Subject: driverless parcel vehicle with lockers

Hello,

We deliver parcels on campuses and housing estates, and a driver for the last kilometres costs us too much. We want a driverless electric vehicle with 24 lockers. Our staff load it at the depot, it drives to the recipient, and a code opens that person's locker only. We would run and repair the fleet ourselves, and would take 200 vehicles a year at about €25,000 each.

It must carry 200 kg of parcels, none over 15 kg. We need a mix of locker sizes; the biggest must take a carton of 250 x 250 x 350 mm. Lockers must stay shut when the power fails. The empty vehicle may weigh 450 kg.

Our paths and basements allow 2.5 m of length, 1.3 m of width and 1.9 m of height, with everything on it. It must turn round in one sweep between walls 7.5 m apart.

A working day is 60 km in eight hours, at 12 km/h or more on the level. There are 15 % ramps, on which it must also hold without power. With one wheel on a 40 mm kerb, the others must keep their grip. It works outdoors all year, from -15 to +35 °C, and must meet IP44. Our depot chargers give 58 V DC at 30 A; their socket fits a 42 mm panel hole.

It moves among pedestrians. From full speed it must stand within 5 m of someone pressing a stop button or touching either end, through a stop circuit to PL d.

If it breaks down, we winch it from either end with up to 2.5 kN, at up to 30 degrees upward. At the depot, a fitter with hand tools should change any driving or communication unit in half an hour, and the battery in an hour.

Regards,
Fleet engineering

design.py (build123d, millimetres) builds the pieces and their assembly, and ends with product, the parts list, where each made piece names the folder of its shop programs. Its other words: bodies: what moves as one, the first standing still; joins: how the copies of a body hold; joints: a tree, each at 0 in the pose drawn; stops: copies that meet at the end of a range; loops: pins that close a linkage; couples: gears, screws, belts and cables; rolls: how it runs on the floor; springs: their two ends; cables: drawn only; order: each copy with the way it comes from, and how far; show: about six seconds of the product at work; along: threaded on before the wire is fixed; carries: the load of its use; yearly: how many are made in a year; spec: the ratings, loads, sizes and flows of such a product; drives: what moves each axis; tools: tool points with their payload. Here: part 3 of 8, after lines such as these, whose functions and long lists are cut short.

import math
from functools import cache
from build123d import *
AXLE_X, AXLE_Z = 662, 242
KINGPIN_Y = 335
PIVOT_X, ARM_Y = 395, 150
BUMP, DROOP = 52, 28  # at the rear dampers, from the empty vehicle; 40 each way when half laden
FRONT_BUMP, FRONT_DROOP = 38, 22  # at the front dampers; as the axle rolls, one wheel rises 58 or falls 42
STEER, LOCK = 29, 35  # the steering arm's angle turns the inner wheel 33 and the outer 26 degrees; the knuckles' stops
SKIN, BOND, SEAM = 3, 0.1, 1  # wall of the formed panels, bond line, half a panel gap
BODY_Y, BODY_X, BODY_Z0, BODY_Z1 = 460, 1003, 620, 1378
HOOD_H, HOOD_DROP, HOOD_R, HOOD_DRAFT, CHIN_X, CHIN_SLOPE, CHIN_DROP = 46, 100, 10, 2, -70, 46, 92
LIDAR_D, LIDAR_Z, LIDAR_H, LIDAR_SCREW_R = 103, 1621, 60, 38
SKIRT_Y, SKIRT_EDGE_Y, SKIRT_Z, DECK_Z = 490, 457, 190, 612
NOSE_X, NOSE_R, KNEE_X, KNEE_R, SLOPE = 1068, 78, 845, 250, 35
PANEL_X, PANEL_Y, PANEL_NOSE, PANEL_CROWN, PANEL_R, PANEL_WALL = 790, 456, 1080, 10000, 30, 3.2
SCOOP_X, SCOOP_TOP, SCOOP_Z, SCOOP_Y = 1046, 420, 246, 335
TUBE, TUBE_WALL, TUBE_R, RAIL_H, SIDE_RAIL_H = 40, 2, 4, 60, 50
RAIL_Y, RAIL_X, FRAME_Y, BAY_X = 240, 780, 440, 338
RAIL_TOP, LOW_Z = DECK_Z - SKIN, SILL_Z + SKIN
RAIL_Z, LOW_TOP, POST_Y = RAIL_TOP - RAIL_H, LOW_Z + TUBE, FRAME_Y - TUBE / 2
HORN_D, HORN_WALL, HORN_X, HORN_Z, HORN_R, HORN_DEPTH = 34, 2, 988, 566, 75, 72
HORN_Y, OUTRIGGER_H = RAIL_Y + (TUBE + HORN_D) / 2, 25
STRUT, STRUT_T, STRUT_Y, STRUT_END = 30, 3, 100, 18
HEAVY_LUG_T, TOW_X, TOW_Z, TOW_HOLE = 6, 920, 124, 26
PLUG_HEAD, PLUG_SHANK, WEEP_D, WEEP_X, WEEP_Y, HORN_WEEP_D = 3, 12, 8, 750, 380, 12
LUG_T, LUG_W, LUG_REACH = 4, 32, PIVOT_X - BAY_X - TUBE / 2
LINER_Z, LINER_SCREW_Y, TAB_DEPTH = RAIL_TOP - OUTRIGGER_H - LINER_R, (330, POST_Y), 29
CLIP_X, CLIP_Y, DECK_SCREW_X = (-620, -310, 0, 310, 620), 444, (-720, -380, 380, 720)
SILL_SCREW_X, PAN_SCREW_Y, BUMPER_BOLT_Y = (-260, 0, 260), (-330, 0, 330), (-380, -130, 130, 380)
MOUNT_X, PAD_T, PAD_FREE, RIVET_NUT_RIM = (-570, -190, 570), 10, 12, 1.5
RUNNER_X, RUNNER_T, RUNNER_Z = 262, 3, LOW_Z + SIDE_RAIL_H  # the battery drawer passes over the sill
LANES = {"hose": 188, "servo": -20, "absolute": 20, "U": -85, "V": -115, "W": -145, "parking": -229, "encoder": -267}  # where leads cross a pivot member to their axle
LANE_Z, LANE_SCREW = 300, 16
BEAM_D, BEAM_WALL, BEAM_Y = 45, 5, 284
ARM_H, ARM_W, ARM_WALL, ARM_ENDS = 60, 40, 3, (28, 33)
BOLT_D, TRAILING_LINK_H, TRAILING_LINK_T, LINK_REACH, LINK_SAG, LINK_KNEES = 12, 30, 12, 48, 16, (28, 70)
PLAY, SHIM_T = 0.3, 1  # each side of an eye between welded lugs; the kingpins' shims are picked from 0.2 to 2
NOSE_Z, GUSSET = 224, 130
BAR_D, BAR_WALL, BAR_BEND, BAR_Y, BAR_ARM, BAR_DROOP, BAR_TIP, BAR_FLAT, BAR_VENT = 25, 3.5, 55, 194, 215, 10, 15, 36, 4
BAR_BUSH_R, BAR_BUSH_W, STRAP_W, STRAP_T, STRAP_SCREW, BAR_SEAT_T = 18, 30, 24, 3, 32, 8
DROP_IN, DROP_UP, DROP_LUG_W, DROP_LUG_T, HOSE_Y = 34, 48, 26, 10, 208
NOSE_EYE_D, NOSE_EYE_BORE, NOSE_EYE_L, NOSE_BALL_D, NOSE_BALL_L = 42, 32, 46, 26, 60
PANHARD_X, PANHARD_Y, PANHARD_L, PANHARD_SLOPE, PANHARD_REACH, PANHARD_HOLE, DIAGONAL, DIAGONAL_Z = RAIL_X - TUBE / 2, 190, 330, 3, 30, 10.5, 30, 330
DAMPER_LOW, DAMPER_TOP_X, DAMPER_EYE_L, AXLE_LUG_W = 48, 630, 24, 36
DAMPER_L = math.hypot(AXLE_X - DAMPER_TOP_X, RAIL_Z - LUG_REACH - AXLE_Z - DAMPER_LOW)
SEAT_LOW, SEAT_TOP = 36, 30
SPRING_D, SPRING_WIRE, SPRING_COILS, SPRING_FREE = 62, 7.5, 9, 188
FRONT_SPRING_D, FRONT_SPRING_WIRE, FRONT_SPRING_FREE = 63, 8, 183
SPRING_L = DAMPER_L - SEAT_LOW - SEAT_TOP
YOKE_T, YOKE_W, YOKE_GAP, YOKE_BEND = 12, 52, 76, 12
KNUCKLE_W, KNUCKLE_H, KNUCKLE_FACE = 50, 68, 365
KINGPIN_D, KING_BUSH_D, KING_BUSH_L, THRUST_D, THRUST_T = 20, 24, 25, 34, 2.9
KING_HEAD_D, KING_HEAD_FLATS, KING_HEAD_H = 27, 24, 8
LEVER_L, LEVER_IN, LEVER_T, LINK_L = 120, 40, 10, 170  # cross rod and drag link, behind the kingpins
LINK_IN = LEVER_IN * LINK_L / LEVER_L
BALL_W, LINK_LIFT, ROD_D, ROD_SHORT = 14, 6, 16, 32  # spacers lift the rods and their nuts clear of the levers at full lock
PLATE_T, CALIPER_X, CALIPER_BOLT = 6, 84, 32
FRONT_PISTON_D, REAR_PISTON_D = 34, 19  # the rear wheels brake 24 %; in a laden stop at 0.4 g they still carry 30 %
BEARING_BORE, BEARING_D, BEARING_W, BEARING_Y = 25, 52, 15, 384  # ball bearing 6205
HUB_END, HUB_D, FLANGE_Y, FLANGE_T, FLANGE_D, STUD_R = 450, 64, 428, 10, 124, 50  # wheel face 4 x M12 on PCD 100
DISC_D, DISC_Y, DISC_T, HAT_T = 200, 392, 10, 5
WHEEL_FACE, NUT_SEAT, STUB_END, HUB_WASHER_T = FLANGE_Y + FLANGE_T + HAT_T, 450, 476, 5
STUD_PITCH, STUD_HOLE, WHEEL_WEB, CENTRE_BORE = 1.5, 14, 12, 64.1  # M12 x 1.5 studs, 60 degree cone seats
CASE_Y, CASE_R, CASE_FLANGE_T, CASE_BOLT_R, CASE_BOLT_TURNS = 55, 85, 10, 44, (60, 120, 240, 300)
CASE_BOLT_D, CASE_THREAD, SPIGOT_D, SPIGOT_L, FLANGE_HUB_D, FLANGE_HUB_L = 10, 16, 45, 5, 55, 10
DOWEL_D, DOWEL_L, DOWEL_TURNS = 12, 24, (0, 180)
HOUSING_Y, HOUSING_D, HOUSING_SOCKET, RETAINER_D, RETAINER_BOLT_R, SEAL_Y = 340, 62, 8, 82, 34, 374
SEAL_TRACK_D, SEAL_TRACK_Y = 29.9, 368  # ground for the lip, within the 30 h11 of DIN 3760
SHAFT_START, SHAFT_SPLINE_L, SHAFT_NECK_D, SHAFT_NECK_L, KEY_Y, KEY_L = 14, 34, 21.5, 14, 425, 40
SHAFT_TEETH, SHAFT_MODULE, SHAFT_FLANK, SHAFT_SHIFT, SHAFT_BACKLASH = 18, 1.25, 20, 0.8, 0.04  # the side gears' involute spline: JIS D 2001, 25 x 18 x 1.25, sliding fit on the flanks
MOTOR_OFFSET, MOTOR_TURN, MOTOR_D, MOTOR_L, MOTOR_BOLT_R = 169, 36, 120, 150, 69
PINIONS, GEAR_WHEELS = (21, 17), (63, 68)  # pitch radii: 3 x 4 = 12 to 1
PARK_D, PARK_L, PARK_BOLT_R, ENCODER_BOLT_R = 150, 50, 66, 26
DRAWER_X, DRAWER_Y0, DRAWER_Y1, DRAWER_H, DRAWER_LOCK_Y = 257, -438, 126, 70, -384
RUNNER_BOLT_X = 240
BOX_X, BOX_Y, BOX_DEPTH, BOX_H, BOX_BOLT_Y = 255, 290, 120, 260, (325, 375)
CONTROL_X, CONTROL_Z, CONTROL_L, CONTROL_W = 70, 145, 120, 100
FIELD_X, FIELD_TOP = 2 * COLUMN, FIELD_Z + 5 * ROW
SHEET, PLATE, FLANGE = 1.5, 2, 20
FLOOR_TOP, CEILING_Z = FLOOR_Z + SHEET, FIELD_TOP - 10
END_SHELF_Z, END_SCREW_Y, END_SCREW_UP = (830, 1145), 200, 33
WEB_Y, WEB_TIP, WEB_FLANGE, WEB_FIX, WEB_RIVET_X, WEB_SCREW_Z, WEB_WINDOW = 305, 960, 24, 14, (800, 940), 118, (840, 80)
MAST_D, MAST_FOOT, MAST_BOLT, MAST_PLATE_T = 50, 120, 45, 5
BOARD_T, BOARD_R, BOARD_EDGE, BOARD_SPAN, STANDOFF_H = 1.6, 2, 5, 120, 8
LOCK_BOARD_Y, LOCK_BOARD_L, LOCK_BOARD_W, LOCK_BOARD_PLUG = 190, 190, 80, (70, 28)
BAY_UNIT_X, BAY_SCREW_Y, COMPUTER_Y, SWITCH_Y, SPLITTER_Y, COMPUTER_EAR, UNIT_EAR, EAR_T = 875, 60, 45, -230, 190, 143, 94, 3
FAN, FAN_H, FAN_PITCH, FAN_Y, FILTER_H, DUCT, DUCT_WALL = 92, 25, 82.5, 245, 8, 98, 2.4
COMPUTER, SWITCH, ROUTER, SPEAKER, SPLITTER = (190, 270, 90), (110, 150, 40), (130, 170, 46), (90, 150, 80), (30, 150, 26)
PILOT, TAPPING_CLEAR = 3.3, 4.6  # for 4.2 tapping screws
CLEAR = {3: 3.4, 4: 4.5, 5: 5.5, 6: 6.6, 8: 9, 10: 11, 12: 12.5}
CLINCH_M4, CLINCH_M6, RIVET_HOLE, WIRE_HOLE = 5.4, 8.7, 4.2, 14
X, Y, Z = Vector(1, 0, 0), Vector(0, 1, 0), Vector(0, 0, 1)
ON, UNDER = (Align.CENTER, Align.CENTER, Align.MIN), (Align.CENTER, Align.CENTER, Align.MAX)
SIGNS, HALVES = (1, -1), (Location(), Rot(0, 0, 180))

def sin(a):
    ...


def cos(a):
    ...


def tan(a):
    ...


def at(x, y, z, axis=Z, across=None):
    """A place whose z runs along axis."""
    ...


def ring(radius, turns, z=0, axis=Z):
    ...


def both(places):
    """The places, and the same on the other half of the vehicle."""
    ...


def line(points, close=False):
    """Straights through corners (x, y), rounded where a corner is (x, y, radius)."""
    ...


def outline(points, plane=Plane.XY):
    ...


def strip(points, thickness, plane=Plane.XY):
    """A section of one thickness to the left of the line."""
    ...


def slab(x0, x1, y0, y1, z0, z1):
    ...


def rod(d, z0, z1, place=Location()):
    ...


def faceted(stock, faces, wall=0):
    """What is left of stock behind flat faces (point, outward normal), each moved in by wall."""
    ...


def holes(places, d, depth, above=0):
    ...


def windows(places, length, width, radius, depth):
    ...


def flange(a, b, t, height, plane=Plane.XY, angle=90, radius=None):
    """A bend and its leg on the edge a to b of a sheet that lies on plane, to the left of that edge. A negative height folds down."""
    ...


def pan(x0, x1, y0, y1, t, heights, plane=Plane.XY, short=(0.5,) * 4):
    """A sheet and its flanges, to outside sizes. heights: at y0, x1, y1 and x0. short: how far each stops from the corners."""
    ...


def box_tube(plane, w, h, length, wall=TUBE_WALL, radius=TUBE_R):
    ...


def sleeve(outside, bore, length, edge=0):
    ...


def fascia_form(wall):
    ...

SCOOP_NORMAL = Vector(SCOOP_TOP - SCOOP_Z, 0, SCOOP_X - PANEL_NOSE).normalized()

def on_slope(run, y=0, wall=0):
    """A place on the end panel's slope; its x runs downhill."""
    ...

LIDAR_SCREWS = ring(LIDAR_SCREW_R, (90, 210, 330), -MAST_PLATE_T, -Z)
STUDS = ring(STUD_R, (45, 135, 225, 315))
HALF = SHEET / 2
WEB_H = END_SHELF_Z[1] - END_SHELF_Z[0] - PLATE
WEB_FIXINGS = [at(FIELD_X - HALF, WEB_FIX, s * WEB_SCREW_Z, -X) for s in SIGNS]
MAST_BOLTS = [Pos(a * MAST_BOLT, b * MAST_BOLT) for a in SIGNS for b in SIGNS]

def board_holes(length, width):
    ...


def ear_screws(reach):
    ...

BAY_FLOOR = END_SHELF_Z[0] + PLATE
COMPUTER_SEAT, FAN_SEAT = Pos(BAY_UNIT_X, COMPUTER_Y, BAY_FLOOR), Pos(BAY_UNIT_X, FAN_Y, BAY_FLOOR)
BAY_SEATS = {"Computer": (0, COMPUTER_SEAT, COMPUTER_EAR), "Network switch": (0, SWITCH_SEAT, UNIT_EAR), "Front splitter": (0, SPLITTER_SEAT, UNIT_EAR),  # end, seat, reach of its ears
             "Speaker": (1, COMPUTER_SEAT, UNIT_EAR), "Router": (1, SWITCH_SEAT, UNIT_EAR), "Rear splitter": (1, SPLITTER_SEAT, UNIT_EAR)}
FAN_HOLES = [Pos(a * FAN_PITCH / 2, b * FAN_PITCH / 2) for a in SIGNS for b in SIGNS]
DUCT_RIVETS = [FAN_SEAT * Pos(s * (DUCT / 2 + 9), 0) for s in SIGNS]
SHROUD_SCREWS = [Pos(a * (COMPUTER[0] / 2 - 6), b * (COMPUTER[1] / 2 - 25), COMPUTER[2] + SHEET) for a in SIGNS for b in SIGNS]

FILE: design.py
DUCT_TOP = Plane((BAY_UNIT_X, FAN_Y, END_SHELF_Z[0]))


def duct_form(wall):
    with BuildPart() as part:
        for down in (0, END_SHELF_Z[0] - BODY_Z0):
            side = DUCT - 2 * wall - 2 * down * tan(1)
            with BuildSketch(DUCT_TOP.offset(-down)):
                RectangleRounded(side, side, 7 - wall)
        loft(ruled=True)
    return part.part


@cache
def make_air_duct():
    """From a fascia's grille up to the bay's floor: the intake in front, the outlet behind. Sealant closes its foot"""
    with BuildPart() as part:
        add(duct_form(0))
        add(fascia_form(SKIN + 2), mode=Mode.INTERSECT)
        with BuildSketch(DUCT_TOP):
            RectangleRounded(DUCT + 34, DUCT - 20, 8)
        extrude(amount=-DUCT_WALL, taper=HOOD_DRAFT)
        add(duct_form(DUCT_WALL), mode=Mode.SUBTRACT)
        holes(DUCT_RIVETS, RIVET_HOLE, PLATE + DUCT_WALL)
    return part.part


FAN_LEAD = Pos(BAY_UNIT_X, FAN_Y - FAN / 2 + 1, BAY_FLOOR + COMPUTER[2] + SHEET)


@cache
def make_shroud():
    """Covers fan and computer, so that all the air leaves through the computer's fins and falls on the switch"""
    half, drop = COMPUTER[0] / 2 + 2 * SHEET, 0.5 - COMPUTER[2] - SHEET
    with BuildPart() as part:
        add(pan(BAY_UNIT_X - half, BAY_UNIT_X + half, COMPUTER_Y - COMPUTER[1] / 2, FAN_Y + FAN / 2 + 5, SHEET, (0, drop, drop, drop), Plane.XY.offset(BAY_FLOOR + COMPUTER[2])))
        holes([COMPUTER_SEAT * p for p in SHROUD_SCREWS], CLEAR[4], SHEET)
        holes([FAN_LEAD], WIRE_HOLE, SHEET)
    return part.part


@cache
def make_end_web():
    """Two of these make a box of an end's shelves, and take its weight into the bulkhead"""
    with BuildPart() as part:
        add(pan(FIELD_X + HALF, WEB_TIP, -WEB_H / 2, WEB_H / 2, PLATE, (-WEB_FLANGE, 0, -WEB_FLANGE, -WEB_FLANGE), Plane.XZ.offset(-PLATE)))
        holes(WEB_FIXINGS, CLINCH_M6, SHEET + PLATE)
        holes([Pos(x, WEB_FIX, WEB_H / 2) for x in WEB_RIVET_X], RIVET_HOLE, WEB_H)
        windows([at(WEB_WINDOW[0], 0, s * WEB_WINDOW[1], Y) for s in SIGNS], 70, 40, 12, 4)  # for the trunk and the stop buttons' lead
    return part.part


@cache
def make_fan():
    """Draws outside air through the front duct. It leaves over the lockers and through the rear duct: about 30 m3/h, which 110 W warm by 11 K"""
    with BuildPart() as part:
        Box(FAN, FAN, FAN_H, align=ON)
        fillet(part.edges().filter_by(Axis.Z), 4)
        Hole(FAN / 2 - 2)
        Cylinder(17, FAN_H, align=ON)
        with PolarLocations(FAN / 3, 7):  # blades
            Box(FAN / 3 - 1, 1.5, FAN_H - 4, align=ON)
        holes(FAN_HOLES, CLEAR[4], 0, FAN_H)
    return part.part


@cache
def make_air_filter():
    """Without its mat"""
    with BuildPart() as part:
        Box(FAN, FAN, FILTER_H, align=ON)
        fillet(part.edges().filter_by(Axis.Z), 4)
        Hole(FAN / 2 - 2)
        with PolarLocations(0, 2, angular_range=180):
            Box(FAN - 2, 2, 2, align=ON)
        holes(FAN_HOLES, CLEAR[4], 0, FILTER_H)
    return part.part


MAST_Z = CEILING_Z + SHEET


@cache
def make_mast_foot():
    with BuildPart() as part:
        with BuildSketch():
            RectangleRounded(MAST_FOOT, MAST_FOOT, 10)
            Circle(15, mode=Mode.SUBTRACT)
        extrude(amount=MAST_PLATE_T)
        holes(MAST_BOLTS, CLEAR[6], 0, MAST_PLATE_T)
    return part.part


@cache
def make_mast():
    return sleeve(MAST_D, MAST_D - 6, LIDAR_Z - MAST_Z - 2 * MAST_PLATE_T)


@cache
def make_mast_head():
    with BuildPart() as part:
        Cylinder(LIDAR_D / 2 - 1.5, MAST_PLATE_T, align=UNDER)
        holes(LIDAR_SCREWS, CLEAR[4], MAST_PLATE_T)
        windows([Pos(0, -LIDAR_D / 2)], 10, LIDAR_D - 2 * LIDAR_SCREW_R + 10, 4, MAST_PLATE_T)  # the lead is laid in from the side
    return part.part


def board(length, width):
    with BuildPart() as part:
        with BuildSketch():
            RectangleRounded(length, width, BOARD_R)
        extrude(amount=BOARD_T)
        holes(board_holes(length, width), 3.2, 0, BOARD_T)
    return part.part


@cache
def make_lock_board():
    return board(LOCK_BOARD_L, LOCK_BOARD_W)


@cache
def make_control_board():
    return board(CONTROL_L, CONTROL_W)


def cased_unit(length, width, height, screws, fins=0):
    """A bought unit in its case, standing on z = 0, with M5 holes underneath and cooling fins on top."""
    with BuildPart() as part:
        Box(length, width, height, align=ON)
        fillet(part.edges().filter_by(Axis.Z), 5)
        if fins:
            with Locations((0, 0, height)):
                with GridLocations(length / (fins + 1), 1, fins, 1):
                    Box(length / (fins + 1) / 2, width, height / 3, align=UNDER, mode=Mode.SUBTRACT)
        if screws:
            holes(screws, 5, 12)
    return part.part


def bay_unit(name, size, fins=0):
    """A unit with two ears, whose screws are reached through the hatch."""
    reach = BAY_SEATS[name][2]
    with BuildPart() as part:
        add(cased_unit(*size, (), fins))
        with BuildSketch():
            SlotCenterToCenter(2 * reach, 16, rotation=90)
        extrude(amount=EAR_T)
        holes(ear_screws(reach), CLEAR[6], EAR_T)
    return part.part


@cache
def make_computer():
    with BuildPart() as part:
        add(bay_unit("Computer", COMPUTER, 12))
        holes(SHROUD_SCREWS, 4, SHEET + 10)
    return part.part


@cache
def make_network_switch():
    return bay_unit("Network switch", SWITCH)


@cache
def make_router():
    return bay_unit("Router", ROUTER)


@cache
def make_speaker():
    return bay_unit("Speaker", SPEAKER)


@cache
def make_front_splitter():
    return bay_unit("Front splitter", SPLITTER)


def make_rear_splitter():
    return make_front_splitter()


SPLITTER_SCREWS = [at(0, s * BAY_SCREW_Y, 0, -Z) for s in SIGNS]


@cache
def make_splitter():
    return cased_unit(*SPLITTER, SPLITTER_SCREWS)


# ======================================================================== Frame
INSERT_D, INNER_Y = {8: 11, 10: 13}, FRAME_Y - TUBE  # holes for rivet nuts


@cache
def make_main_rail():
    with BuildPart() as part:
        add(box_tube(Plane.YZ, TUBE, RAIL_H, 2 * RAIL_X))
        holes([Pos(x, 0, RAIL_H / 2) for x in MOUNT_X], INSERT_D[10], 4)
        holes([Pos(x, 0, RAIL_H / 2) for x in DECK_SCREW_X], PILOT, 4)
        holes([at(s * WEEP_X, 0, -RAIL_H / 2, -Z) for s in SIGNS], WEEP_D, 4)
    return part.part


def cross_tube(length, pilots=(), d=PILOT, way=-Z):
    with BuildPart() as part:
        add(box_tube(Plane.ZX, TUBE, TUBE, length))
        if pilots:
            holes([at(0, y, way.Z * TUBE / 2, way) for y in pilots], d, 4)
    return part.part


def cross_member(pilots):
    """Its ends are plugged; it drains underneath."""
    with BuildPart() as part:
        add(cross_tube(2 * FRAME_Y, pilots))
        holes([at(0, s * WEEP_Y, -TUBE / 2, -Z) for s in SIGNS], WEEP_D, 4)
    return part.part


@cache
def make_upper_cross_member():
    return cross_member(())


@cache
def make_lower_cross_member():
    return cross_member(PAN_SCREW_Y)


@cache
def make_pivot_member():
    return cross_tube(2 * INNER_Y, [y + LANE_SCREW for y in (*LANES.values(), -LANES["hose"])], way=Z)


@cache
def make_end_tie():
    with BuildPart() as part:
        add(cross_tube(2 * RAIL_Y - TUBE))
        holes([at(TUBE / 2, s * BAY_SCREW_Y, 0, X) for s in SIGNS], CLEAR[5], TUBE_WALL)
        holes([at(-TUBE / 2, s * BAY_SCREW_Y, 0, -X) for s in SIGNS], 12, TUBE_WALL)  # for screw and driver
    return part.part


@cache
def make_bumper_bar():
    """Each horn drains straight through it, and through the bumper below."""
    with BuildPart() as part:
        add(cross_tube(2 * FRAME_Y, BUMPER_BOLT_Y, INSERT_D[8]))
        holes([Pos(0, s * HORN_Y, TUBE / 2) for s in SIGNS], HORN_WEEP_D, TUBE)
    return part.part


@cache
def make_tube_plug(width, height=0):
    """Driven into the end of a box tube, or of a round one if it has no height. Without its ribs"""
    with BuildPart() as part:
        for inset, amount, mode in ((0, PLUG_HEAD, Mode.ADD), (TUBE_WALL, -PLUG_SHANK, Mode.ADD), (TUBE_WALL + 1.5, -PLUG_SHANK, Mode.SUBTRACT)):
            with BuildSketch():
                if height:
                    RectangleRounded(width - 2 * inset, height - 2 * inset, TUBE_R - inset)
                else:
                    Circle(width / 2 - inset)
            extrude(amount=amount, mode=mode)
    return part.part


@cache
def make_side_rail():
    with BuildPart() as part:
        add(box_tube(Plane.YZ, TUBE, SIDE_RAIL_H, 2 * BAY_X - TUBE))
        holes([at(x, 0, -SIDE_RAIL_H / 2, -Z) for x in SILL_SCREW_X], PILOT, 4)
    return part.part


POST_MID = (LOW_TOP + RAIL_Z - TUBE) / 2


@cache
def make_post():
    with BuildPart() as part:
        add(box_tube(Plane.XY, TUBE, TUBE, RAIL_Z - TUBE - LOW_TOP))
        holes([at(TUBE / 2, 0, LINER_Z - POST_MID, X)], PILOT, 4)
    return part.part


OUTRIGGER_Y = (RAIL_Y + TUBE / 2 + FRAME_Y) / 2


@cache
def make_outrigger():
    with BuildPart() as part:
        add(box_tube(Plane.ZX, OUTRIGGER_H, TUBE, FRAME_Y - RAIL_Y - TUBE / 2))
        holes([at(0, y - OUTRIGGER_Y, -OUTRIGGER_H / 2, -Z) for y in LINER_SCREW_Y], PILOT, 4)
    return part.part


def horn_z(x):
    return DECK_Z - (x - KNEE_X) * tan(SLOPE) - HORN_DEPTH / cos(SLOPE)


HORN_PATH = [(AXLE_X - TUBE / 2, HORN_Z), (KNEE_X + (horn_z(KNEE_X) - HORN_Z) / tan(SLOPE), HORN_Z, HORN_R), (HORN_X, horn_z(HORN_X), HORN_R), (HORN_X, LOW_TOP)]
LOW_BRACKET_Z = SCOOP_Z + (HORN_DEPTH - (SCOOP_X - HORN_X) * SCOOP_NORMAL.X) / -SCOOP_NORMAL.Z
BRACKET_SEATS = [on_slope(112, 0, PANEL_WALL), at(*(Vector(HORN_X, 0, LOW_BRACKET_Z) + SCOOP_NORMAL * (HORN_DEPTH - PANEL_WALL)), SCOOP_NORMAL, SCOOP_NORMAL.cross(-Y))]


@cache
def make_horn():
    """Welded along the side of a main rail; carries the bumper bar and the end panel."""
    with BuildPart() as part:
        with BuildSketch(Plane.YZ.shift_origin((0, 0, HORN_Z)).offset(HORN_PATH[0][0])):
            Circle(HORN_D / 2)
            Circle(HORN_D / 2 - HORN_WALL, mode=Mode.SUBTRACT)
        sweep(path=Plane.XZ * line(HORN_PATH))
        holes([seat * at(0, HORN_D / 2, PANEL_WALL - HORN_DEPTH, Y) for seat in BRACKET_SEATS], PILOT, HORN_D)
    return part.part


def lug(foot, hole, thickness=LUG_T, tip=16):
    """A plate round a bolt at the origin. foot: the corners of its welded edge, anticlockwise."""
    with BuildPart() as part:
        with BuildSketch():
            add(outline([*foot, (tip, -tip, tip - 1), (tip, tip, tip - 1)]))
            Circle(hole / 2, mode=Mode.SUBTRACT)
        extrude(amount=thickness / 2, both=True)
    return part.part


@cache
def make_lug():
    return lug([(-LUG_REACH, s * LUG_W / 2) for s in SIGNS], CLEAR[12])


@cache
def make_pivot_lug():
    return lug([(-LUG_REACH, s * LUG_W / 2) for s in SIGNS], CLEAR[12], HEAVY_LUG_T)


@cache
def make_nose_lug():
    """Welded across the pivot member and the lower cross member."""
    return lug([(-LUG_REACH, AXLE_Z + LUG_W / 2 - NOSE_Z), (-LUG_REACH, LOW_Z + TUBE_R - NOSE_Z), (16 - LUG_REACH, LOW_Z + TUBE_R - NOSE_Z, 10)], CLEAR[12], HEAVY_LUG_T, 22)


@cache
def make_panhard_lug():
    return lug([(-PANHARD_REACH, s * LUG_W / 2) for s in SIGNS], PANHARD_HOLE)


PANHARD_AXLE = Vector(PANHARD_X, PANHARD_Y, AXLE_Z)
PANHARD_WAY = Vector(0, -cos(PANHARD_SLOPE), sin(PANHARD_SLOPE))
PANHARD_FRAME = PANHARD_AXLE + PANHARD_WAY * PANHARD_L
PANHARD_POST_Y, TIE_BOTTOM = PANHARD_FRAME.Y - PANHARD_REACH - TUBE / 2, RAIL_TOP - TUBE


@cache
def make_panhard_post():
    """Hangs from the front end tie; its origin is at the top."""
    length = round(TIE_BOTTOM - PANHARD_FRAME.Z + 26)
    with BuildPart() as part:
        add(Pos(0, 0, -length / 2) * box_tube(Plane.XY, TUBE, TUBE, length))
    return part.part


DIAGONAL_L = (TIE_BOTTOM - DIAGONAL_Z) / sin(45) - DIAGONAL  # along its middle


@cache
def make_panhard_diagonal():
    with BuildPart() as part:
        add(faceted(box_tube(Plane.YZ, DIAGONAL, DIAGONAL, DIAGONAL_L + 2 * DIAGONAL), [((s * DIAGONAL_L / 2, 0, 0), (s, 1, 0)) for s in SIGNS]))
    return part.part


STRUT_SPAN = HORN_X - BAY_X - TUBE - 2 * LUG_REACH


@cache
def make_bumper_strut():
    """Takes a push or pull on the bumper bar into the lower cross member; it unbolts to let the axle down."""
    heel = -LUG_W / 2
    with BuildPart() as part:
        extrude(strip([(0, heel + STRUT), (0, heel), (STRUT, heel)], STRUT_T, Plane.YZ), amount=STRUT_SPAN / 2 + STRUT_END, both=True)
        holes([at(s * STRUT_SPAN / 2, STRUT_T, 0, Y) for s in SIGNS], CLEAR[12], STRUT_T)
    return part.part


@cache
def make_tow_eye():
    """Hooks over the bumper bar, and hangs behind the bumper; for winching, a loose tow link is pinned to it."""
    back, r = HORN_X - TUBE / 2, TOW_HOLE / 2 + 11
    with BuildPart() as part:
        with BuildSketch(Plane.XZ):
            add(outline([(TOW_X - r, TOW_Z - r, r - 1), (TOW_X + r, TOW_Z - r, r - 1), (TOW_X + r, LOW_Z + TUBE_R, 6), (back, LOW_Z + TUBE_R), (back, LOW_TOP),
                         (back + TUBE - TUBE_R, LOW_TOP), (back + TUBE - TUBE_R, LOW_TOP + 12, 4), (back - 20, LOW_TOP + 12, 20), (TOW_X - r, TOW_Z + r, 30)]))
            with Locations((TOW_X, TOW_Z)):
                Circle(TOW_HOLE / 2, mode=Mode.SUBTRACT)
        extrude(amount=HEAVY_LUG_T / 2, both=True)
    return part.part


RUNNER_HOLES = [(DRAWER_LOCK_Y, CLINCH_M6), *((y, CLEAR[6]) for y in BOX_BOLT_Y)]


@cache
def runner(side):
    with BuildPart() as part:
        extrude(strip([(0, side * (RUNNER_X - TUBE)), (0, side * RUNNER_X), (TUBE, side * RUNNER_X)], -side * RUNNER_T, Plane.ZX), amount=FRAME_Y - 8, both=True)
        for y, d in RUNNER_HOLES:
            holes([Pos(side * RUNNER_BOLT_X, y, RUNNER_T)], d, RUNNER_T)
    return part.part


def make_front_runner():
    return runner(1)


def make_rear_runner():
    return runner(-1)


PAN_SCREWS = both([at(BAY_X, y, LOW_Z - SHEET, -Z) for y in PAN_SCREW_Y])


@cache
def make_belly_pan():
    with BuildPart() as part:
        with BuildSketch(Plane.XY.offset(LOW_Z - SHEET)):
            RectangleRounded(2 * BAY_X + TUBE - 8, 2 * INNER_Y + 8, 5)
        extrude(amount=SHEET)
        holes(PAN_SCREWS, TAPPING_CLEAR, SHEET)
        holes(both([Pos(BAY_X, s * WEEP_Y, LOW_Z) for s in SIGNS]), WEEP_D + 4, SHEET)
    return part.part


# ======================================================================== Axles
ARM_L = AXLE_X - PIVOT_X


def axle_arm(length):
    """Welded round an axle; its origin is the ball on which that axle swings and rolls."""
    with BuildPart() as part:
        add(Pos((length + ARM_ENDS[1] - ARM_ENDS[0]) / 2, 0) * box_tube(Plane.YZ, ARM_W, ARM_H, length + sum(ARM_ENDS), ARM_WALL, 2 * ARM_WALL))
        holes([at(0, ARM_W / 2, 0, Y)], NOSE_EYE_D + 0.2, ARM_W)
        holes([at(length, ARM_W / 2, 0, Y)], BEAM_D + 0.2, ARM_W)
    return part.part


@cache
def make_trailing_arm():
    """On the right of the gear case: it takes the rear axle's torque and side force."""
    return axle_arm(ARM_L)


@cache
def make_trailing_link():
    """On the left of the gear case, with a ball at each end: it only pushes and pulls, so that no roll moment twists the case. It dips under the motor."""
    span, h = ARM_L - LINK_REACH, TRAILING_LINK_H / 2
    half = [(0, 0), (LINK_KNEES[0], 0, 30), (LINK_KNEES[1], -LINK_SAG, 30)]
    middle = half + [(span - x, *rest) for x, *rest in half[::-1]]
    with BuildPart() as part:
        with BuildSketch():
            add(outline([(x, y - s * h, *radius) for s in SIGNS for x, y, *radius in middle[::s]]))
            with Locations((0, 0), (span, 0)):
                Circle(NOSE_EYE_D / 2 + 0.1, mode=Mode.SUBTRACT)
        extrude(amount=TRAILING_LINK_T / 2, both=True)
    return part.part


DRAWBAR_L = math.hypot(ARM_L, AXLE_Z - NOSE_Z)


@cache
def make_drawbar():
    return axle_arm(DRAWBAR_L)


@cache
def make_drawbar_gusset():
    """Its origin is the corner between drawbar and beam."""
    with BuildPart() as part:
        extrude(outline([(0, 8), (0, GUSSET), (-10, GUSSET), (-GUSSET, 10), (-GUSSET, 0), (-8, 0)]), amount=LUG_T / 2, both=True)
    return part.part


@cache
def make_nose_eye():
    """Takes a spherical bush: in the drawbar, the trailing arm and both ends of the trailing link."""
    return sleeve(NOSE_EYE_D, NOSE_EYE_BORE, NOSE_EYE_L, 0.5)


def ball_insert(ball, neck, length):
    """The inner part of a spherical bearing, with its sleeves, for an M12 bolt."""
    with BuildPart() as part:
        Sphere(ball / 2)
        Cylinder(neck / 2, length)
        Hole(BOLT_D / 2 + 0.05)
    return part.part


@cache
def make_nose_ball():
    return ball_insert(NOSE_BALL_D, 18, NOSE_BALL_L)


@cache
def make_nose_socket():
    with BuildPart() as part:
        Cylinder(NOSE_EYE_BORE / 2 + 0.04, NOSE_EYE_L - 6)
        Sphere(NOSE_BALL_D / 2 + 0.05, mode=Mode.SUBTRACT)
        holes([at(0, 0, s * 7, Z * s) for s in SIGNS], NOSE_BALL_D + 1, 0, NOSE_EYE_L)  # room for the seals
    return part.part


PANHARD_LUG = BALL_W / 2 + LINK_LIFT + PLAY + LUG_T / 2


@cache
def make_panhard_ear():
    """Two of these reach forward from the beam."""
    foot = AXLE_X + math.sqrt((BEAM_D / 2)**2 - (PANHARD_LUG - LUG_T / 2)**2) - PANHARD_X
    return lug([(foot, 22), (foot, -48)], PANHARD_HOLE)


def axle_lug(reach, width, hole, thickness):
    """Sits on an axle's tube, which lies on the origin, and reaches along y."""
    half = width / 2
    with BuildPart() as part:
        with BuildSketch():
            add(outline([(-half, 10), (half, 10), (half, reach + 16, half - 1), (-half, reach + 16, half - 1)]))
            Circle(BEAM_D / 2 + 0.1, mode=Mode.SUBTRACT)
            with Locations((0, reach)):
                Circle(hole / 2, mode=Mode.SUBTRACT)
        extrude(amount=thickness / 2, both=True)
    return part.part


@cache
def make_damper_lug():
    return axle_lug(DAMPER_LOW, AXLE_LUG_W, CLEAR[12], LUG_T)


@cache
def make_link_lug():
    return axle_lug(LINK_REACH, AXLE_LUG_W, CLEAR[12], HEAVY_LUG_T)


@cache
def make_drop_link_lug():
    return axle_lug(math.hypot(DROP_IN, DROP_UP), DROP_LUG_W, PANHARD_HOLE, DROP_LUG_T)


BAR_AXIS = Pos(BAY_X + TUBE / 2 + BAR_SEAT_T + BAR_BUSH_R, 0, RAIL_Z - TUBE / 2)
BAR, BAR_BUSH_Y, DROP_Y = BAR_AXIS * Rot(0, BAR_DROOP, 0), BAR_Y - BAR_BEND - BAR_BUSH_W / 2, BAR_Y - BAR_WALL - LINK_LIFT - BALL_W / 2
DROP_TOP, DROP_FOOT = (BAR * Pos(BAR_ARM, 0)).position, Vector(AXLE_X - DROP_IN, 0, AXLE_Z + DROP_UP)
STRAP_SCREWS = [at(STRAP_T - BAR_BUSH_R, 0, s * STRAP_SCREW, X) for s in SIGNS]

@cache
def make_roll_bar():
    """Anti-roll bar: a tube whose ends are pressed flat. It lies along y, and its bends locate it between the bushes."""
    end, width = BAR_ARM + BAR_TIP, math.pi * (BAR_D - BAR_WALL) / 2 + BAR_WALL
    flat, round_to = end - BAR_FLAT, end - BAR_FLAT - 1.2 * BAR_D
    with BuildPart() as tip:
        for wall, mode in ((0, Mode.ADD), (BAR_WALL, Mode.SUBTRACT)):
            with BuildSketch(Plane.YZ.offset(round_to)):
                Circle(BAR_D / 2 - wall)
            with BuildSketch(Plane.YZ.offset(flat)):
                SlotOverall(width - 2 * wall, max(2 * (BAR_WALL - wall), 0.1), rotation=90)
            loft(ruled=True, mode=mode)
        with BuildSketch(Plane.YZ.offset(flat)):
            SlotOverall(width, 2 * BAR_WALL, rotation=90)
        extrude(amount=BAR_FLAT)
        holes([at(BAR_ARM, BAR_WALL, 0, Y)], PANHARD_HOLE, 2 * BAR_WALL)
    with BuildPart() as part:
        with BuildSketch(Plane.YZ.shift_origin((0, -BAR_Y, 0)).offset(round_to)):
            Circle(BAR_D / 2)
            Circle(BAR_D / 2 - BAR_WALL, mode=Mode.SUBTRACT)
        sweep(path=line([(round_to, -BAR_Y), (0, -BAR_Y, BAR_BEND), (0, BAR_Y, BAR_BEND), (round_to, BAR_Y)]))
        add([Pos(0, s * BAR_Y) * tip.part for s in SIGNS])
        holes([at(round_to - 10, s * BAR_Y, -BAR_D / 2, -Z) for s in SIGNS], BAR_VENT, 2 * BAR_WALL)
    return part.part


def horseshoe(r):
    return outline([(-BAR_BUSH_R, -r), (r, -r, r), (r, r, r), (-BAR_BUSH_R, r)])


@cache
def make_bar_bush():
    """Its strap lies between two lips. It opens at a slit to go over the bar; drawn shut"""
    with BuildPart() as part:
        with BuildSketch(Plane.XZ):
            add(horseshoe(BAR_BUSH_R + STRAP_T))
            Circle(BAR_D / 2 + 0.05, mode=Mode.SUBTRACT)
        extrude(amount=BAR_BUSH_W / 2, both=True)
        add(make_bar_strap(), mode=Mode.SUBTRACT)
    return part.part


@cache
def make_bar_strap():
    with BuildPart() as part:
        with BuildSketch(Plane.XZ):
            with Locations((-BAR_BUSH_R, 0)):
                Rectangle(STRAP_T, 2 * STRAP_SCREW + 22, align=(Align.MIN, Align.CENTER))
            for r, mode in ((BAR_BUSH_R + STRAP_T, Mode.ADD), (BAR_BUSH_R, Mode.SUBTRACT)):
                add(horseshoe(r), mode=mode)
        extrude(amount=STRAP_W / 2, both=True)
        holes(STRAP_SCREWS, CLEAR[8], STRAP_T)
    return part.part


@cache
def make_bar_seat():
    """Welded on an upper cross member; the strap's screws pass above and below that tube."""
    with BuildPart() as part:
        with BuildSketch(Plane.YZ.offset(-BAR_BUSH_R)):
            RectangleRounded(BAR_BUSH_W + 4, 2 * STRAP_SCREW + 24, 5)
        extrude(amount=-BAR_SEAT_T)
        holes(STRAP_SCREWS, 8, STRAP_T + BAR_SEAT_T)
    return part.part


DAMPER_D, DAMPER_TUBE, DAMPER_CAP, PISTON_T, DAMPER_BALL_D = 40, 128, 6, 8, 25


def damper_eye():
    """It holds a ball, as the axles roll."""
    add(rod(DAMPER_BALL_D + 9, -7, 7, at(0, 0, 0, Y)))
    add(Solid.make_sphere(DAMPER_BALL_D / 2 + 0.05), mode=Mode.SUBTRACT)


@cache
def damper_body():
    with BuildPart() as part:
        revolve(outline([(0, 13), (7, 13), (9, 22), (DAMPER_D / 2, 24), (DAMPER_D / 2, DAMPER_TUBE),
                         (6.05, DAMPER_TUBE), (6.05, DAMPER_TUBE - DAMPER_CAP), (16, DAMPER_TUBE - DAMPER_CAP), (16, 30), (0, 30)], Plane.XZ), Axis.Z)
        damper_eye()
    return part.part


@cache
def damper_rod(bump, droop):
    """Rod, piston, bump stop and upper spring seat; its origin is the upper eye."""
    piston, stop = DAMPER_TUBE - DAMPER_CAP - droop - DAMPER_L, DAMPER_TUBE + bump - DAMPER_L
    with BuildPart() as part:
        revolve(outline([(0, piston - PISTON_T), (15.9, piston - PISTON_T), (15.9, piston), (6, piston), (6, stop), (15, stop), (18, -SEAT_TOP - 6), (22.5, -SEAT_TOP - 6), (22.5, -SEAT_TOP),
                         (33, -SEAT_TOP), (33, 4 - SEAT_TOP), (9, 6 - SEAT_TOP), (7, -13), (0, -13)], Plane.XZ), Axis.Z)
        damper_eye()
    return part.part


def make_damper_body():
    return damper_body()


def make_damper_rod():
    return damper_rod(BUMP, DROOP)


def make_front_damper_body():
    return damper_body()


def make_front_damper_rod():
    return damper_rod(FRONT_BUMP, FRONT_DROOP)


@cache
def make_damper_ball():
    return ball_insert(DAMPER_BALL_D, 16, DAMPER_EYE_L)


@cache
def make_spring_seat():
    """Screwed up the damper's tube to set the ride height."""
    with BuildPart() as part:
        revolve(outline([(DAMPER_D / 2, -8), (33, -8), (33, 0), (23, 0), (23, 6), (DAMPER_D / 2, 6)], Plane.XZ), Axis.Z)
        holes(ring(33, range(0, 360, 60)), 6, 8)
    return part.part


@cache
def make_seat_lock_ring():
    with BuildPart() as part:
        add(sleeve(60, DAMPER_D, 4))
        holes(ring(30, range(0, 360, 60), 4), 6, 4)
    return part.part


@cache
def make_coil_spring():
    return sleeve(SPRING_D, SPRING_D - 2 * SPRING_WIRE, SPRING_L)


@cache
def make_front_spring():
    return sleeve(FRONT_SPRING_D, FRONT_SPRING_D - 2 * FRONT_SPRING_WIRE, SPRING_L)


@cache
def make_front_beam():
    return sleeve(BEAM_D, BEAM_D - 2 * BEAM_WALL, 2 * BEAM_Y)


@cache
def make_yoke():
    """Its origin is on the kingpin; +y is outward."""
    back, edge, end = BEAM_Y - KINGPIN_Y, YOKE_GAP / 2 - YOKE_BEND, YOKE_W / 2
    lie, leg = Plane((0, back, 0), x_dir=Z, z_dir=Y), end - back
    with BuildPart() as part:
        add([lie * slab(-edge, edge, -end, end, 0, YOKE_T), flange((edge, -end), (edge, end), YOKE_T, leg, lie, radius=YOKE_BEND),
             flange((-edge, end), (-edge, -end), YOKE_T, leg, lie, radius=YOKE_BEND)])
        fillet(part.edges().filter_by(Axis.Z).group_by(Axis.Y)[-1], end - 1)
        holes([Location()], KINGPIN_D, 0, YOKE_GAP)
        holes([Location()], BOLT_D + 0.1, YOKE_GAP)
    return part.part


@cache
def make_lock_stop():
    """Welded inside the yoke; the knuckle's back lands on one flank at each lock."""
    back, apex = BEAM_Y + YOKE_T - KINGPIN_Y, (KNUCKLE_FACE - KINGPIN_Y - KNUCKLE_W) / cos(LOCK)
    half = (apex - back - 3) / tan(LOCK)
    with BuildPart() as part:
        extrude(outline([(-half, back), (half, back), (half, back + 3), (0, apex, 3), (-half, back + 3)]), amount=YOKE_T / 2, both=True)
    return part.part


@cache
def make_kingpin_shim():
    return sleeve(THRUST_D, KINGPIN_D + 0.2, SHIM_T)


KING_HEAD_Z = YOKE_GAP / 2 + YOKE_T + 0.5


@cache
def make_kingpin():
    """A spanner holds its hexagon while the nut draws its shoulder down on the yoke."""
    low, top, head = -YOKE_GAP / 2, KING_HEAD_Z + KING_HEAD_H, KING_HEAD_D / 2
    r, tip = KINGPIN_D / 2 - 0.025, -YOKE_GAP / 2 - YOKE_T - 17
    with BuildPart() as part:
        revolve(outline([(0, tip), (5, tip), (6, tip + 1), (6, low), (r - 0.5, low), (r, low + 0.5), (r, KING_HEAD_Z), (head, KING_HEAD_Z), (head, top - 1), (head - 1, top), (0, top)], Plane.XZ), Axis.Z)
        with BuildSketch(Plane.XY.offset(KING_HEAD_Z)):
            Circle(KING_HEAD_D)
            add(hexagon(KING_HEAD_FLATS), mode=Mode.SUBTRACT)
        extrude(amount=KING_HEAD_H, mode=Mode.SUBTRACT)
    return part.part


KING_BUSH_BORE = KINGPIN_D + 0.06  # closes to the kingpin's size when pressed in


@cache
def make_kingpin_bush():
    r, bore = KING_BUSH_D / 2 + 0.035, KING_BUSH_BORE / 2
    with BuildPart() as part:
        revolve(outline([(bore, -KING_BUSH_L), (r - 0.5, -KING_BUSH_L), (r, 0.5 - KING_BUSH_L), (r, 0), (THRUST_D / 2, 0), (THRUST_D / 2, THRUST_T), (bore + 0.5, THRUST_T), (bore, THRUST_T - 0.5)], Plane.XZ), Axis.Z)
    return part.part


STUB_DEPTH, KNUCKLE_OUT, NIPPLE_SEAT = 14, KNUCKLE_FACE - KINGPIN_Y, at(KNUCKLE_W / 2, 0, 0, X)


@cache
def make_knuckle():
    with BuildPart() as part:
        add(slab(-KNUCKLE_W / 2, KNUCKLE_W / 2, KNUCKLE_OUT - KNUCKLE_W, KNUCKLE_OUT, -KNUCKLE_H / 2, KNUCKLE_H / 2))
        holes([Pos(0, 0, KNUCKLE_H / 2)], KING_BUSH_D, KNUCKLE_H)
        holes([at(0, KNUCKLE_OUT, 0, Y)], BEARING_BORE, STUB_DEPTH + 1)
        holes([NIPPLE_SEAT], 6, KNUCKLE_W / 2)
    return part.part


@cache
def make_grease_nipple():
    with BuildPart() as part:
        revolve(outline([(0, -6), (3, -6), (3, 3), (2.3, 3), (2.3, 6), (3.25, 7.5), (2, 10), (0, 10)], Plane.XZ), Axis.Z)
        extrude(hexagon(7), amount=3, dir=Z)
    return part.part


STUB_SEAT_D, SHAFT_SEAT_D = BEARING_BORE - 0.01, BEARING_BORE + 0.01  # g6 under a ring that stands, k6 under one that turns


def shaft_end(shoulder, seat):
    """From a bearing's shoulder to the end of the M16 thread."""
    r = seat / 2
    return [(shoulder, BEARING_Y), (r, BEARING_Y), (r, HUB_END - 1.5), (r - 0.5, HUB_END - 1), (8, HUB_END - 1), (8, STUB_END - 1.5), (6.5, STUB_END), (0, STUB_END)]


@cache
def make_stub_axle():
    start, collar, r = KNUCKLE_FACE - STUB_DEPTH, KNUCKLE_FACE + PLATE_T, BEARING_BORE / 2 + 0.035
    with BuildPart() as part:
        revolve(outline([(0, start), (r - 1, start), (r, start + 1), (r, collar), (20, collar), (20, collar + 5), (16, collar + 9), *shaft_end(16, STUB_SEAT_D)], Plane.XZ), Axis.Z)
    return part.part


CALIPER_BOLTS = [at(CALIPER_X, s * CALIPER_BOLT, KNUCKLE_FACE, -Z) for s in SIGNS]


def caliper_plate(bore):
    reach, ear = bore / 2 + 14, CALIPER_BOLT + 13
    with BuildPart() as part:
        with BuildSketch(Plane.XY.offset(KNUCKLE_FACE)):
            add(outline([(-reach, -reach, reach - 2), (CALIPER_X + 13, -ear, 12), (CALIPER_X + 13, ear, 12), (-reach, reach, reach - 2)]))
            Circle(bore / 2 + 0.15, mode=Mode.SUBTRACT)
        extrude(amount=PLATE_T)
        holes(CALIPER_BOLTS, CLEAR[8], PLATE_T)
    return part.part


@cache
def make_front_caliper_plate():
    return caliper_plate(BEARING_BORE)


@cache
def make_rear_caliper_plate():
    return caliper_plate(HOUSING_D)


@cache
def make_knuckle_lever():
    """Points at the vehicle's centreline some way ahead of the rear axle, for Ackermann steering."""
    root = -KNUCKLE_W / 2
    with BuildPart() as part:
        with BuildSketch():
            add(outline([(root, -4), (root, 25), (-LINK_L - 9, 9 - LINK_IN, 12), (-LINK_L - 19, -20 - LINK_IN, 12), (-LEVER_L, -14 - LEVER_IN)]))
            with Locations((-LEVER_L, -LEVER_IN), (-LINK_L, -LINK_IN)):
                Circle(5.1, mode=Mode.SUBTRACT)
        extrude(amount=LEVER_T / 2, both=True)
    return part.part


def hub_outside():
    r, top = HUB_D / 2, FLANGE_Y + FLANGE_T
    return [(r, FLANGE_Y), (FLANGE_D / 2 - 1, FLANGE_Y), (FLANGE_D / 2, FLANGE_Y + 1), (FLANGE_D / 2, top - 1), (FLANGE_D / 2 - 1, top), (r, top), (r, HUB_END - 1), (r - 1, HUB_END)]


@cache
def make_front_hub():
    seat, inner, outer = (BEARING_D - 0.02) / 2, BEARING_Y + BEARING_W, HUB_END - BEARING_W  # N7 seats for two 6205
    with BuildPart() as part:
        revolve(outline([(seat + 0.5, BEARING_Y), (HUB_D / 2 - 1, BEARING_Y), (HUB_D / 2, BEARING_Y + 1), *hub_outside(), (seat + 0.5, HUB_END), (seat, HUB_END - 0.5), (seat, outer),
                         (seat - 3, outer), (seat - 3, inner), (seat, inner), (seat, BEARING_Y + 0.5)], Plane.XZ), Axis.Z)
        holes([Pos(0, 0, FLANGE_Y + FLANGE_T) * p for p in STUDS], BOLT_D, FLANGE_T)
    return part.part


KEY_W, KEY_H, KEY_SUNK, KEYSEAT_W = 8, 7, 4, 7.97  # parallel key, DIN 6885, in a P9 seat


@cache
def make_rear_hub():
    start, bore = BEARING_Y + BEARING_W, BEARING_BORE / 2 + 0.015
    with BuildPart() as part:
        revolve(outline([(bore + 0.5, start), (16.5, start), (16.5, start + 1), (20, start + 2), (20, start + 12), (HUB_D / 2, start + 22), *hub_outside(),
                         (bore + 0.5, HUB_END), (bore, HUB_END - 0.5), (bore, start + 0.5)], Plane.XZ), Axis.Z)
        add(slab(0, bore + KEY_H - KEY_SUNK + 0.3, -KEY_W / 2, KEY_W / 2, start, HUB_END), mode=Mode.SUBTRACT)
        holes([Pos(0, 0, FLANGE_Y + FLANGE_T) * p for p in STUDS], BOLT_D, FLANGE_T)
    return part.part


@cache
def make_key(width=KEY_W):
    with BuildPart() as part:
        with BuildSketch(Plane((BEARING_BORE / 2 - KEY_SUNK, 0, KEY_Y), x_dir=Z, z_dir=X)):
            SlotOverall(KEY_L, width)
        extrude(amount=KEY_H)
    return part.part


SHAFT_SPLINE_D, SPLINE_END = SHAFT_MODULE * (SHAFT_TEETH + 2), SHAFT_START + SHAFT_SPLINE_L
SHAFT_MAJOR, SHAFT_MINOR = SHAFT_SPLINE_D - 0.2 * SHAFT_MODULE, SHAFT_SPLINE_D - 2.4 * SHAFT_MODULE


def involute_spline(minor, major, backlash):
    """The section of a splined shaft, whose teeth are thinned by the backlash."""
    pitch_d, step = SHAFT_MODULE * SHAFT_TEETH, 360 / SHAFT_TEETH
    thickness = SHAFT_MODULE * (math.pi / 2 + 2 * SHAFT_SHIFT * tan(SHAFT_FLANK)) - backlash

    def involute(d):
        angle = math.acos(pitch_d * cos(SHAFT_FLANK) / d)
        return math.tan(angle) - angle

    def flank(middle, side):
        return [(X * d / 2).rotate(Axis.Z, middle + side * math.degrees(thickness / pitch_d + involute(pitch_d) - involute(d))) for d in (minor, (minor + major) / 2, major)]

    rising, falling = flank(0, -1), flank(0, 1)[::-1]
    tooth = [rising, (rising[-1], X * major / 2, falling[0]), falling, (falling[-1], (X * minor / 2).rotate(Axis.Z, step / 2), flank(step, -1)[0])]
    return Face(Wire([Edge.make_three_point_arc(*arc).rotate(Axis.Z, (k + 0.5) * step) for k in range(SHAFT_TEETH) for arc in tooth]))


@cache
def make_half_shaft():
    """The neck behind its spline lets the hob run out."""
    r, neck, taper = SHAFT_MAJOR / 2, SHAFT_NECK_D / 2, SPLINE_END + SHAFT_NECK_L
    with BuildPart() as part:
        revolve(outline([(0, SHAFT_START), (r - 1, SHAFT_START), (r, SHAFT_START + 1), (r, SPLINE_END - r + neck), (neck, SPLINE_END), (neck, taper), (15, taper + 8),
                         (15, SEAL_TRACK_Y), (SEAL_TRACK_D / 2, SEAL_TRACK_Y), *shaft_end(SEAL_TRACK_D / 2, SHAFT_SEAT_D)], Plane.XZ), Axis.Z)
        add(make_key(KEYSEAT_W), mode=Mode.SUBTRACT)
        with BuildSketch(Plane.XY.offset(SHAFT_START)):
            Circle(SHAFT_MAJOR)
            add(involute_spline(SHAFT_MINOR, SHAFT_SPLINE_D, SHAFT_BACKLASH), mode=Mode.SUBTRACT)
        extrude(amount=SHAFT_SPLINE_L, mode=Mode.SUBTRACT)
    return part.part


@cache
def make_bearing_spacer():
    return sleeve(32, 26, HUB_END - BEARING_Y - 2 * BEARING_W, 0.3)


@cache
def make_inner_ring():
    return sleeve(33.6, BEARING_BORE, BEARING_W)


@cache
def make_outer_ring():
    return sleeve(BEARING_D, 34.2, BEARING_W)


SEAL_D, SEAL_W = 47, 7


@cache
def make_shaft_seal():
    with BuildPart() as part:
        revolve(outline([(SEAL_TRACK_D / 2, 1), (18, 1), (18, 5), (21, 5), (21, 0), (SEAL_D / 2, 0), (SEAL_D / 2, SEAL_W), (17, SEAL_W), (SEAL_TRACK_D / 2, 3)], Plane.XZ), Axis.Z)
    return part.part


RETAINER_BOLTS = ring(RETAINER_BOLT_R, (45, 135, 225, 315), BEARING_Y + BEARING_W + LUG_T)


@cache
def make_bearing_housing():
    end, socket, r = BEARING_Y + BEARING_W, HOUSING_Y + HOUSING_SOCKET, HOUSING_D / 2
    with BuildPart() as part:
        revolve(outline([(BEAM_D / 2 + 0.1, HOUSING_Y), (r - 1, HOUSING_Y), (r, HOUSING_Y + 1), (r, end - 10), (RETAINER_D / 2, end - 10), (RETAINER_D / 2, end), (BEARING_D / 2 + 0.5, end),
                         (BEARING_D / 2, end - 0.5), (BEARING_D / 2, BEARING_Y), (SEAL_D / 2 + 0.5, BEARING_Y), (SEAL_D / 2, BEARING_Y - 0.5), (SEAL_D / 2, SEAL_Y), (18, SEAL_Y), (18, socket), (BEAM_D / 2 + 0.1, socket)], Plane.XZ), Axis.Z)
        holes(RETAINER_BOLTS, 6, LUG_T + 10)
    return part.part


@cache
def make_bearing_retainer():
    with BuildPart() as part:
        add(Pos(0, 0, BEARING_Y + BEARING_W) * sleeve(RETAINER_D + 2, 44, LUG_T))
        holes(RETAINER_BOLTS, CLEAR[6], LUG_T)
    return part.part


CASE_PILOT, TUBE_START = 3, CASE_Y + CASE_FLANGE_T
CASE_BOLTS, CASE_DOWELS = (ring(CASE_BOLT_R, turns, CASE_Y + CASE_FLANGE_T) for turns in (CASE_BOLT_TURNS, DOWEL_TURNS))


@cache
def make_axle_tube():
    return sleeve(BEAM_D, BEAM_D - 2 * BEAM_WALL, HOUSING_Y + HOUSING_SOCKET - TUBE_START)


SPIGOT_FIT = SPIGOT_D - 0.02  # g6, in the gear case's H7 bore


@cache
def make_axle_flange(stock=0):
    """Its spigot and face are finished after welding, true to the bearing seat, and stay bare. stock: what is left on them until then."""
    bore, spigot, rim, hub, socket = BEAM_D / 2 - BEAM_WALL, SPIGOT_FIT / 2, CASE_BOLT_R + 15, FLANGE_HUB_D / 2, BEAM_D / 2 + 0.1
    nose, end = CASE_Y - SPIGOT_L, TUBE_START + FLANGE_HUB_L
    with BuildPart() as part:
        revolve(outline([(bore, nose), (spigot - 1, nose), (spigot + stock, nose + 1 + stock), (spigot + stock, CASE_Y - stock), (rim, CASE_Y - stock), (rim, TUBE_START),
                         (hub + 2, TUBE_START), (hub, TUBE_START + 2), (hub, end), (socket, end), (socket, TUBE_START), (bore, TUBE_START)], Plane.XZ), Axis.Z)
        if not stock:
            holes(CASE_BOLTS, CLEAR[CASE_BOLT_D], CASE_FLANGE_T)
            holes(CASE_DOWELS, DOWEL_D, CASE_FLANGE_T)
    return part.part


@cache
def make_flange_dowel():
    with BuildPart() as part:
        Cylinder(DOWEL_D / 2, DOWEL_L, align=ON)
        chamfer(part.edges().filter_by(GeomType.CIRCLE), 0.5)
    return part.part


@cache
def make_brake_disc():
    top, hat = FLANGE_Y + FLANGE_T, FLANGE_D / 2 + 1
    with BuildPart() as part:
        revolve(outline([(hat, DISC_Y), (DISC_D / 2, DISC_Y), (DISC_D / 2, DISC_Y + DISC_T), (hat + 4, DISC_Y + DISC_T), (hat + 4, WHEEL_FACE, 2), (HUB_D / 2 + 0.1, WHEEL_FACE), (HUB_D / 2 + 0.1, top), (hat, top)], Plane.XZ), Axis.Z)
        holes([Pos(0, 0, WHEEL_FACE) * p for p in STUDS], 13, HAT_T)
    return part.part


CALIPER_FACE = KNUCKLE_FACE + PLATE_T


@cache
def caliper(piston):
    with BuildPart() as part:
        extrude(outline([(72, -44, 8), (112, -44, 16), (126, 0, 90), (112, 44, 16), (72, 44, 8)], Plane.XY.offset(CALIPER_FACE)), amount=50, dir=Z)
        fillet(part.edges().group_by(Axis.Z)[-1], 5)
        add(rod(DISC_D + 6, DISC_Y - 0.3, DISC_Y + DISC_T + 0.3), mode=Mode.SUBTRACT)
        add(rod(10, CALIPER_FACE - 8, CALIPER_FACE, Pos(110, 0)))  # hose union, M10 x 1
        holes(CALIPER_BOLTS, 8, PLATE_T + 17)
        holes([Pos(95, 0, CALIPER_FACE + 50)], piston, 1)  # the cylinder's cover
    return part.part


def make_caliper():
    return caliper(FRONT_PISTON_D)


def make_rear_caliper():
    return caliper(REAR_PISTON_D)


@cache
def make_wheel_stud():
    with BuildPart() as part:
        revolve(outline([(0, -4), (9, -4), (9, 0), (BOLT_D / 2, 0), (BOLT_D / 2, 38), (5, 39), (0, 39)], Plane.XZ), Axis.Z)
    return part.part


WHEEL_NUT_DEPTH = 21


@cache
def make_wheel_nut():
    """Closed, with a 60 degree cone, 19 across flats."""
    r, cone, height = STUD_HOLE / 2, 6, 26
    with BuildPart() as part:
        revolve(outline([(0, 0), (r, 0), (r + cone * tan(30), cone), (11, cone), (11, cone + 2), (9, cone + 2), (9, height, 5), (0, height)], Plane.XZ), Axis.Z)
        extrude(hexagon(19, Plane.XY.offset(cone + 2)), amount=12, dir=Z)
        holes([Location()], BOLT_D, 0, WHEEL_NUT_DEPTH)
    return part.part


# ======================================================================== Transaxle and motor (bought); x points at the motor, z along the axle
GEAR_CASE = at(-AXLE_X, 0, AXLE_Z, Y, (cos(MOTOR_TURN), 0, sin(MOTOR_TURN)))
COUNTER_X, CASE_WALL, SPIDER = PINIONS[1] + GEAR_WHEELS[1], 7, 5
MOTOR_FLANGE_T, MOTOR_SHAFT_D = 10, 18
MOTOR_BOLTS = ring(MOTOR_BOLT_R, (45, 135, 225, 315), MOTOR_FLANGE_T)
PARK_TURNS = (0, 120, 240)
PARK_BOLTS, ENCODER_BOLTS = ring(PARK_BOLT_R, PARK_TURNS, PARK_L), ring(ENCODER_BOLT_R, (90, 270), 3)
AXLE_BOLT_SEATS, DOWEL_SEATS = ([GEAR_CASE.inverse() * at(-AXLE_X, 0, AXLE_Z, Y * s, -X) * p for s in SIGNS for p in places] for places in (CASE_BOLTS, CASE_DOWELS))
MOTOR_SEAT = Pos(MOTOR_OFFSET, 0, CASE_Y)
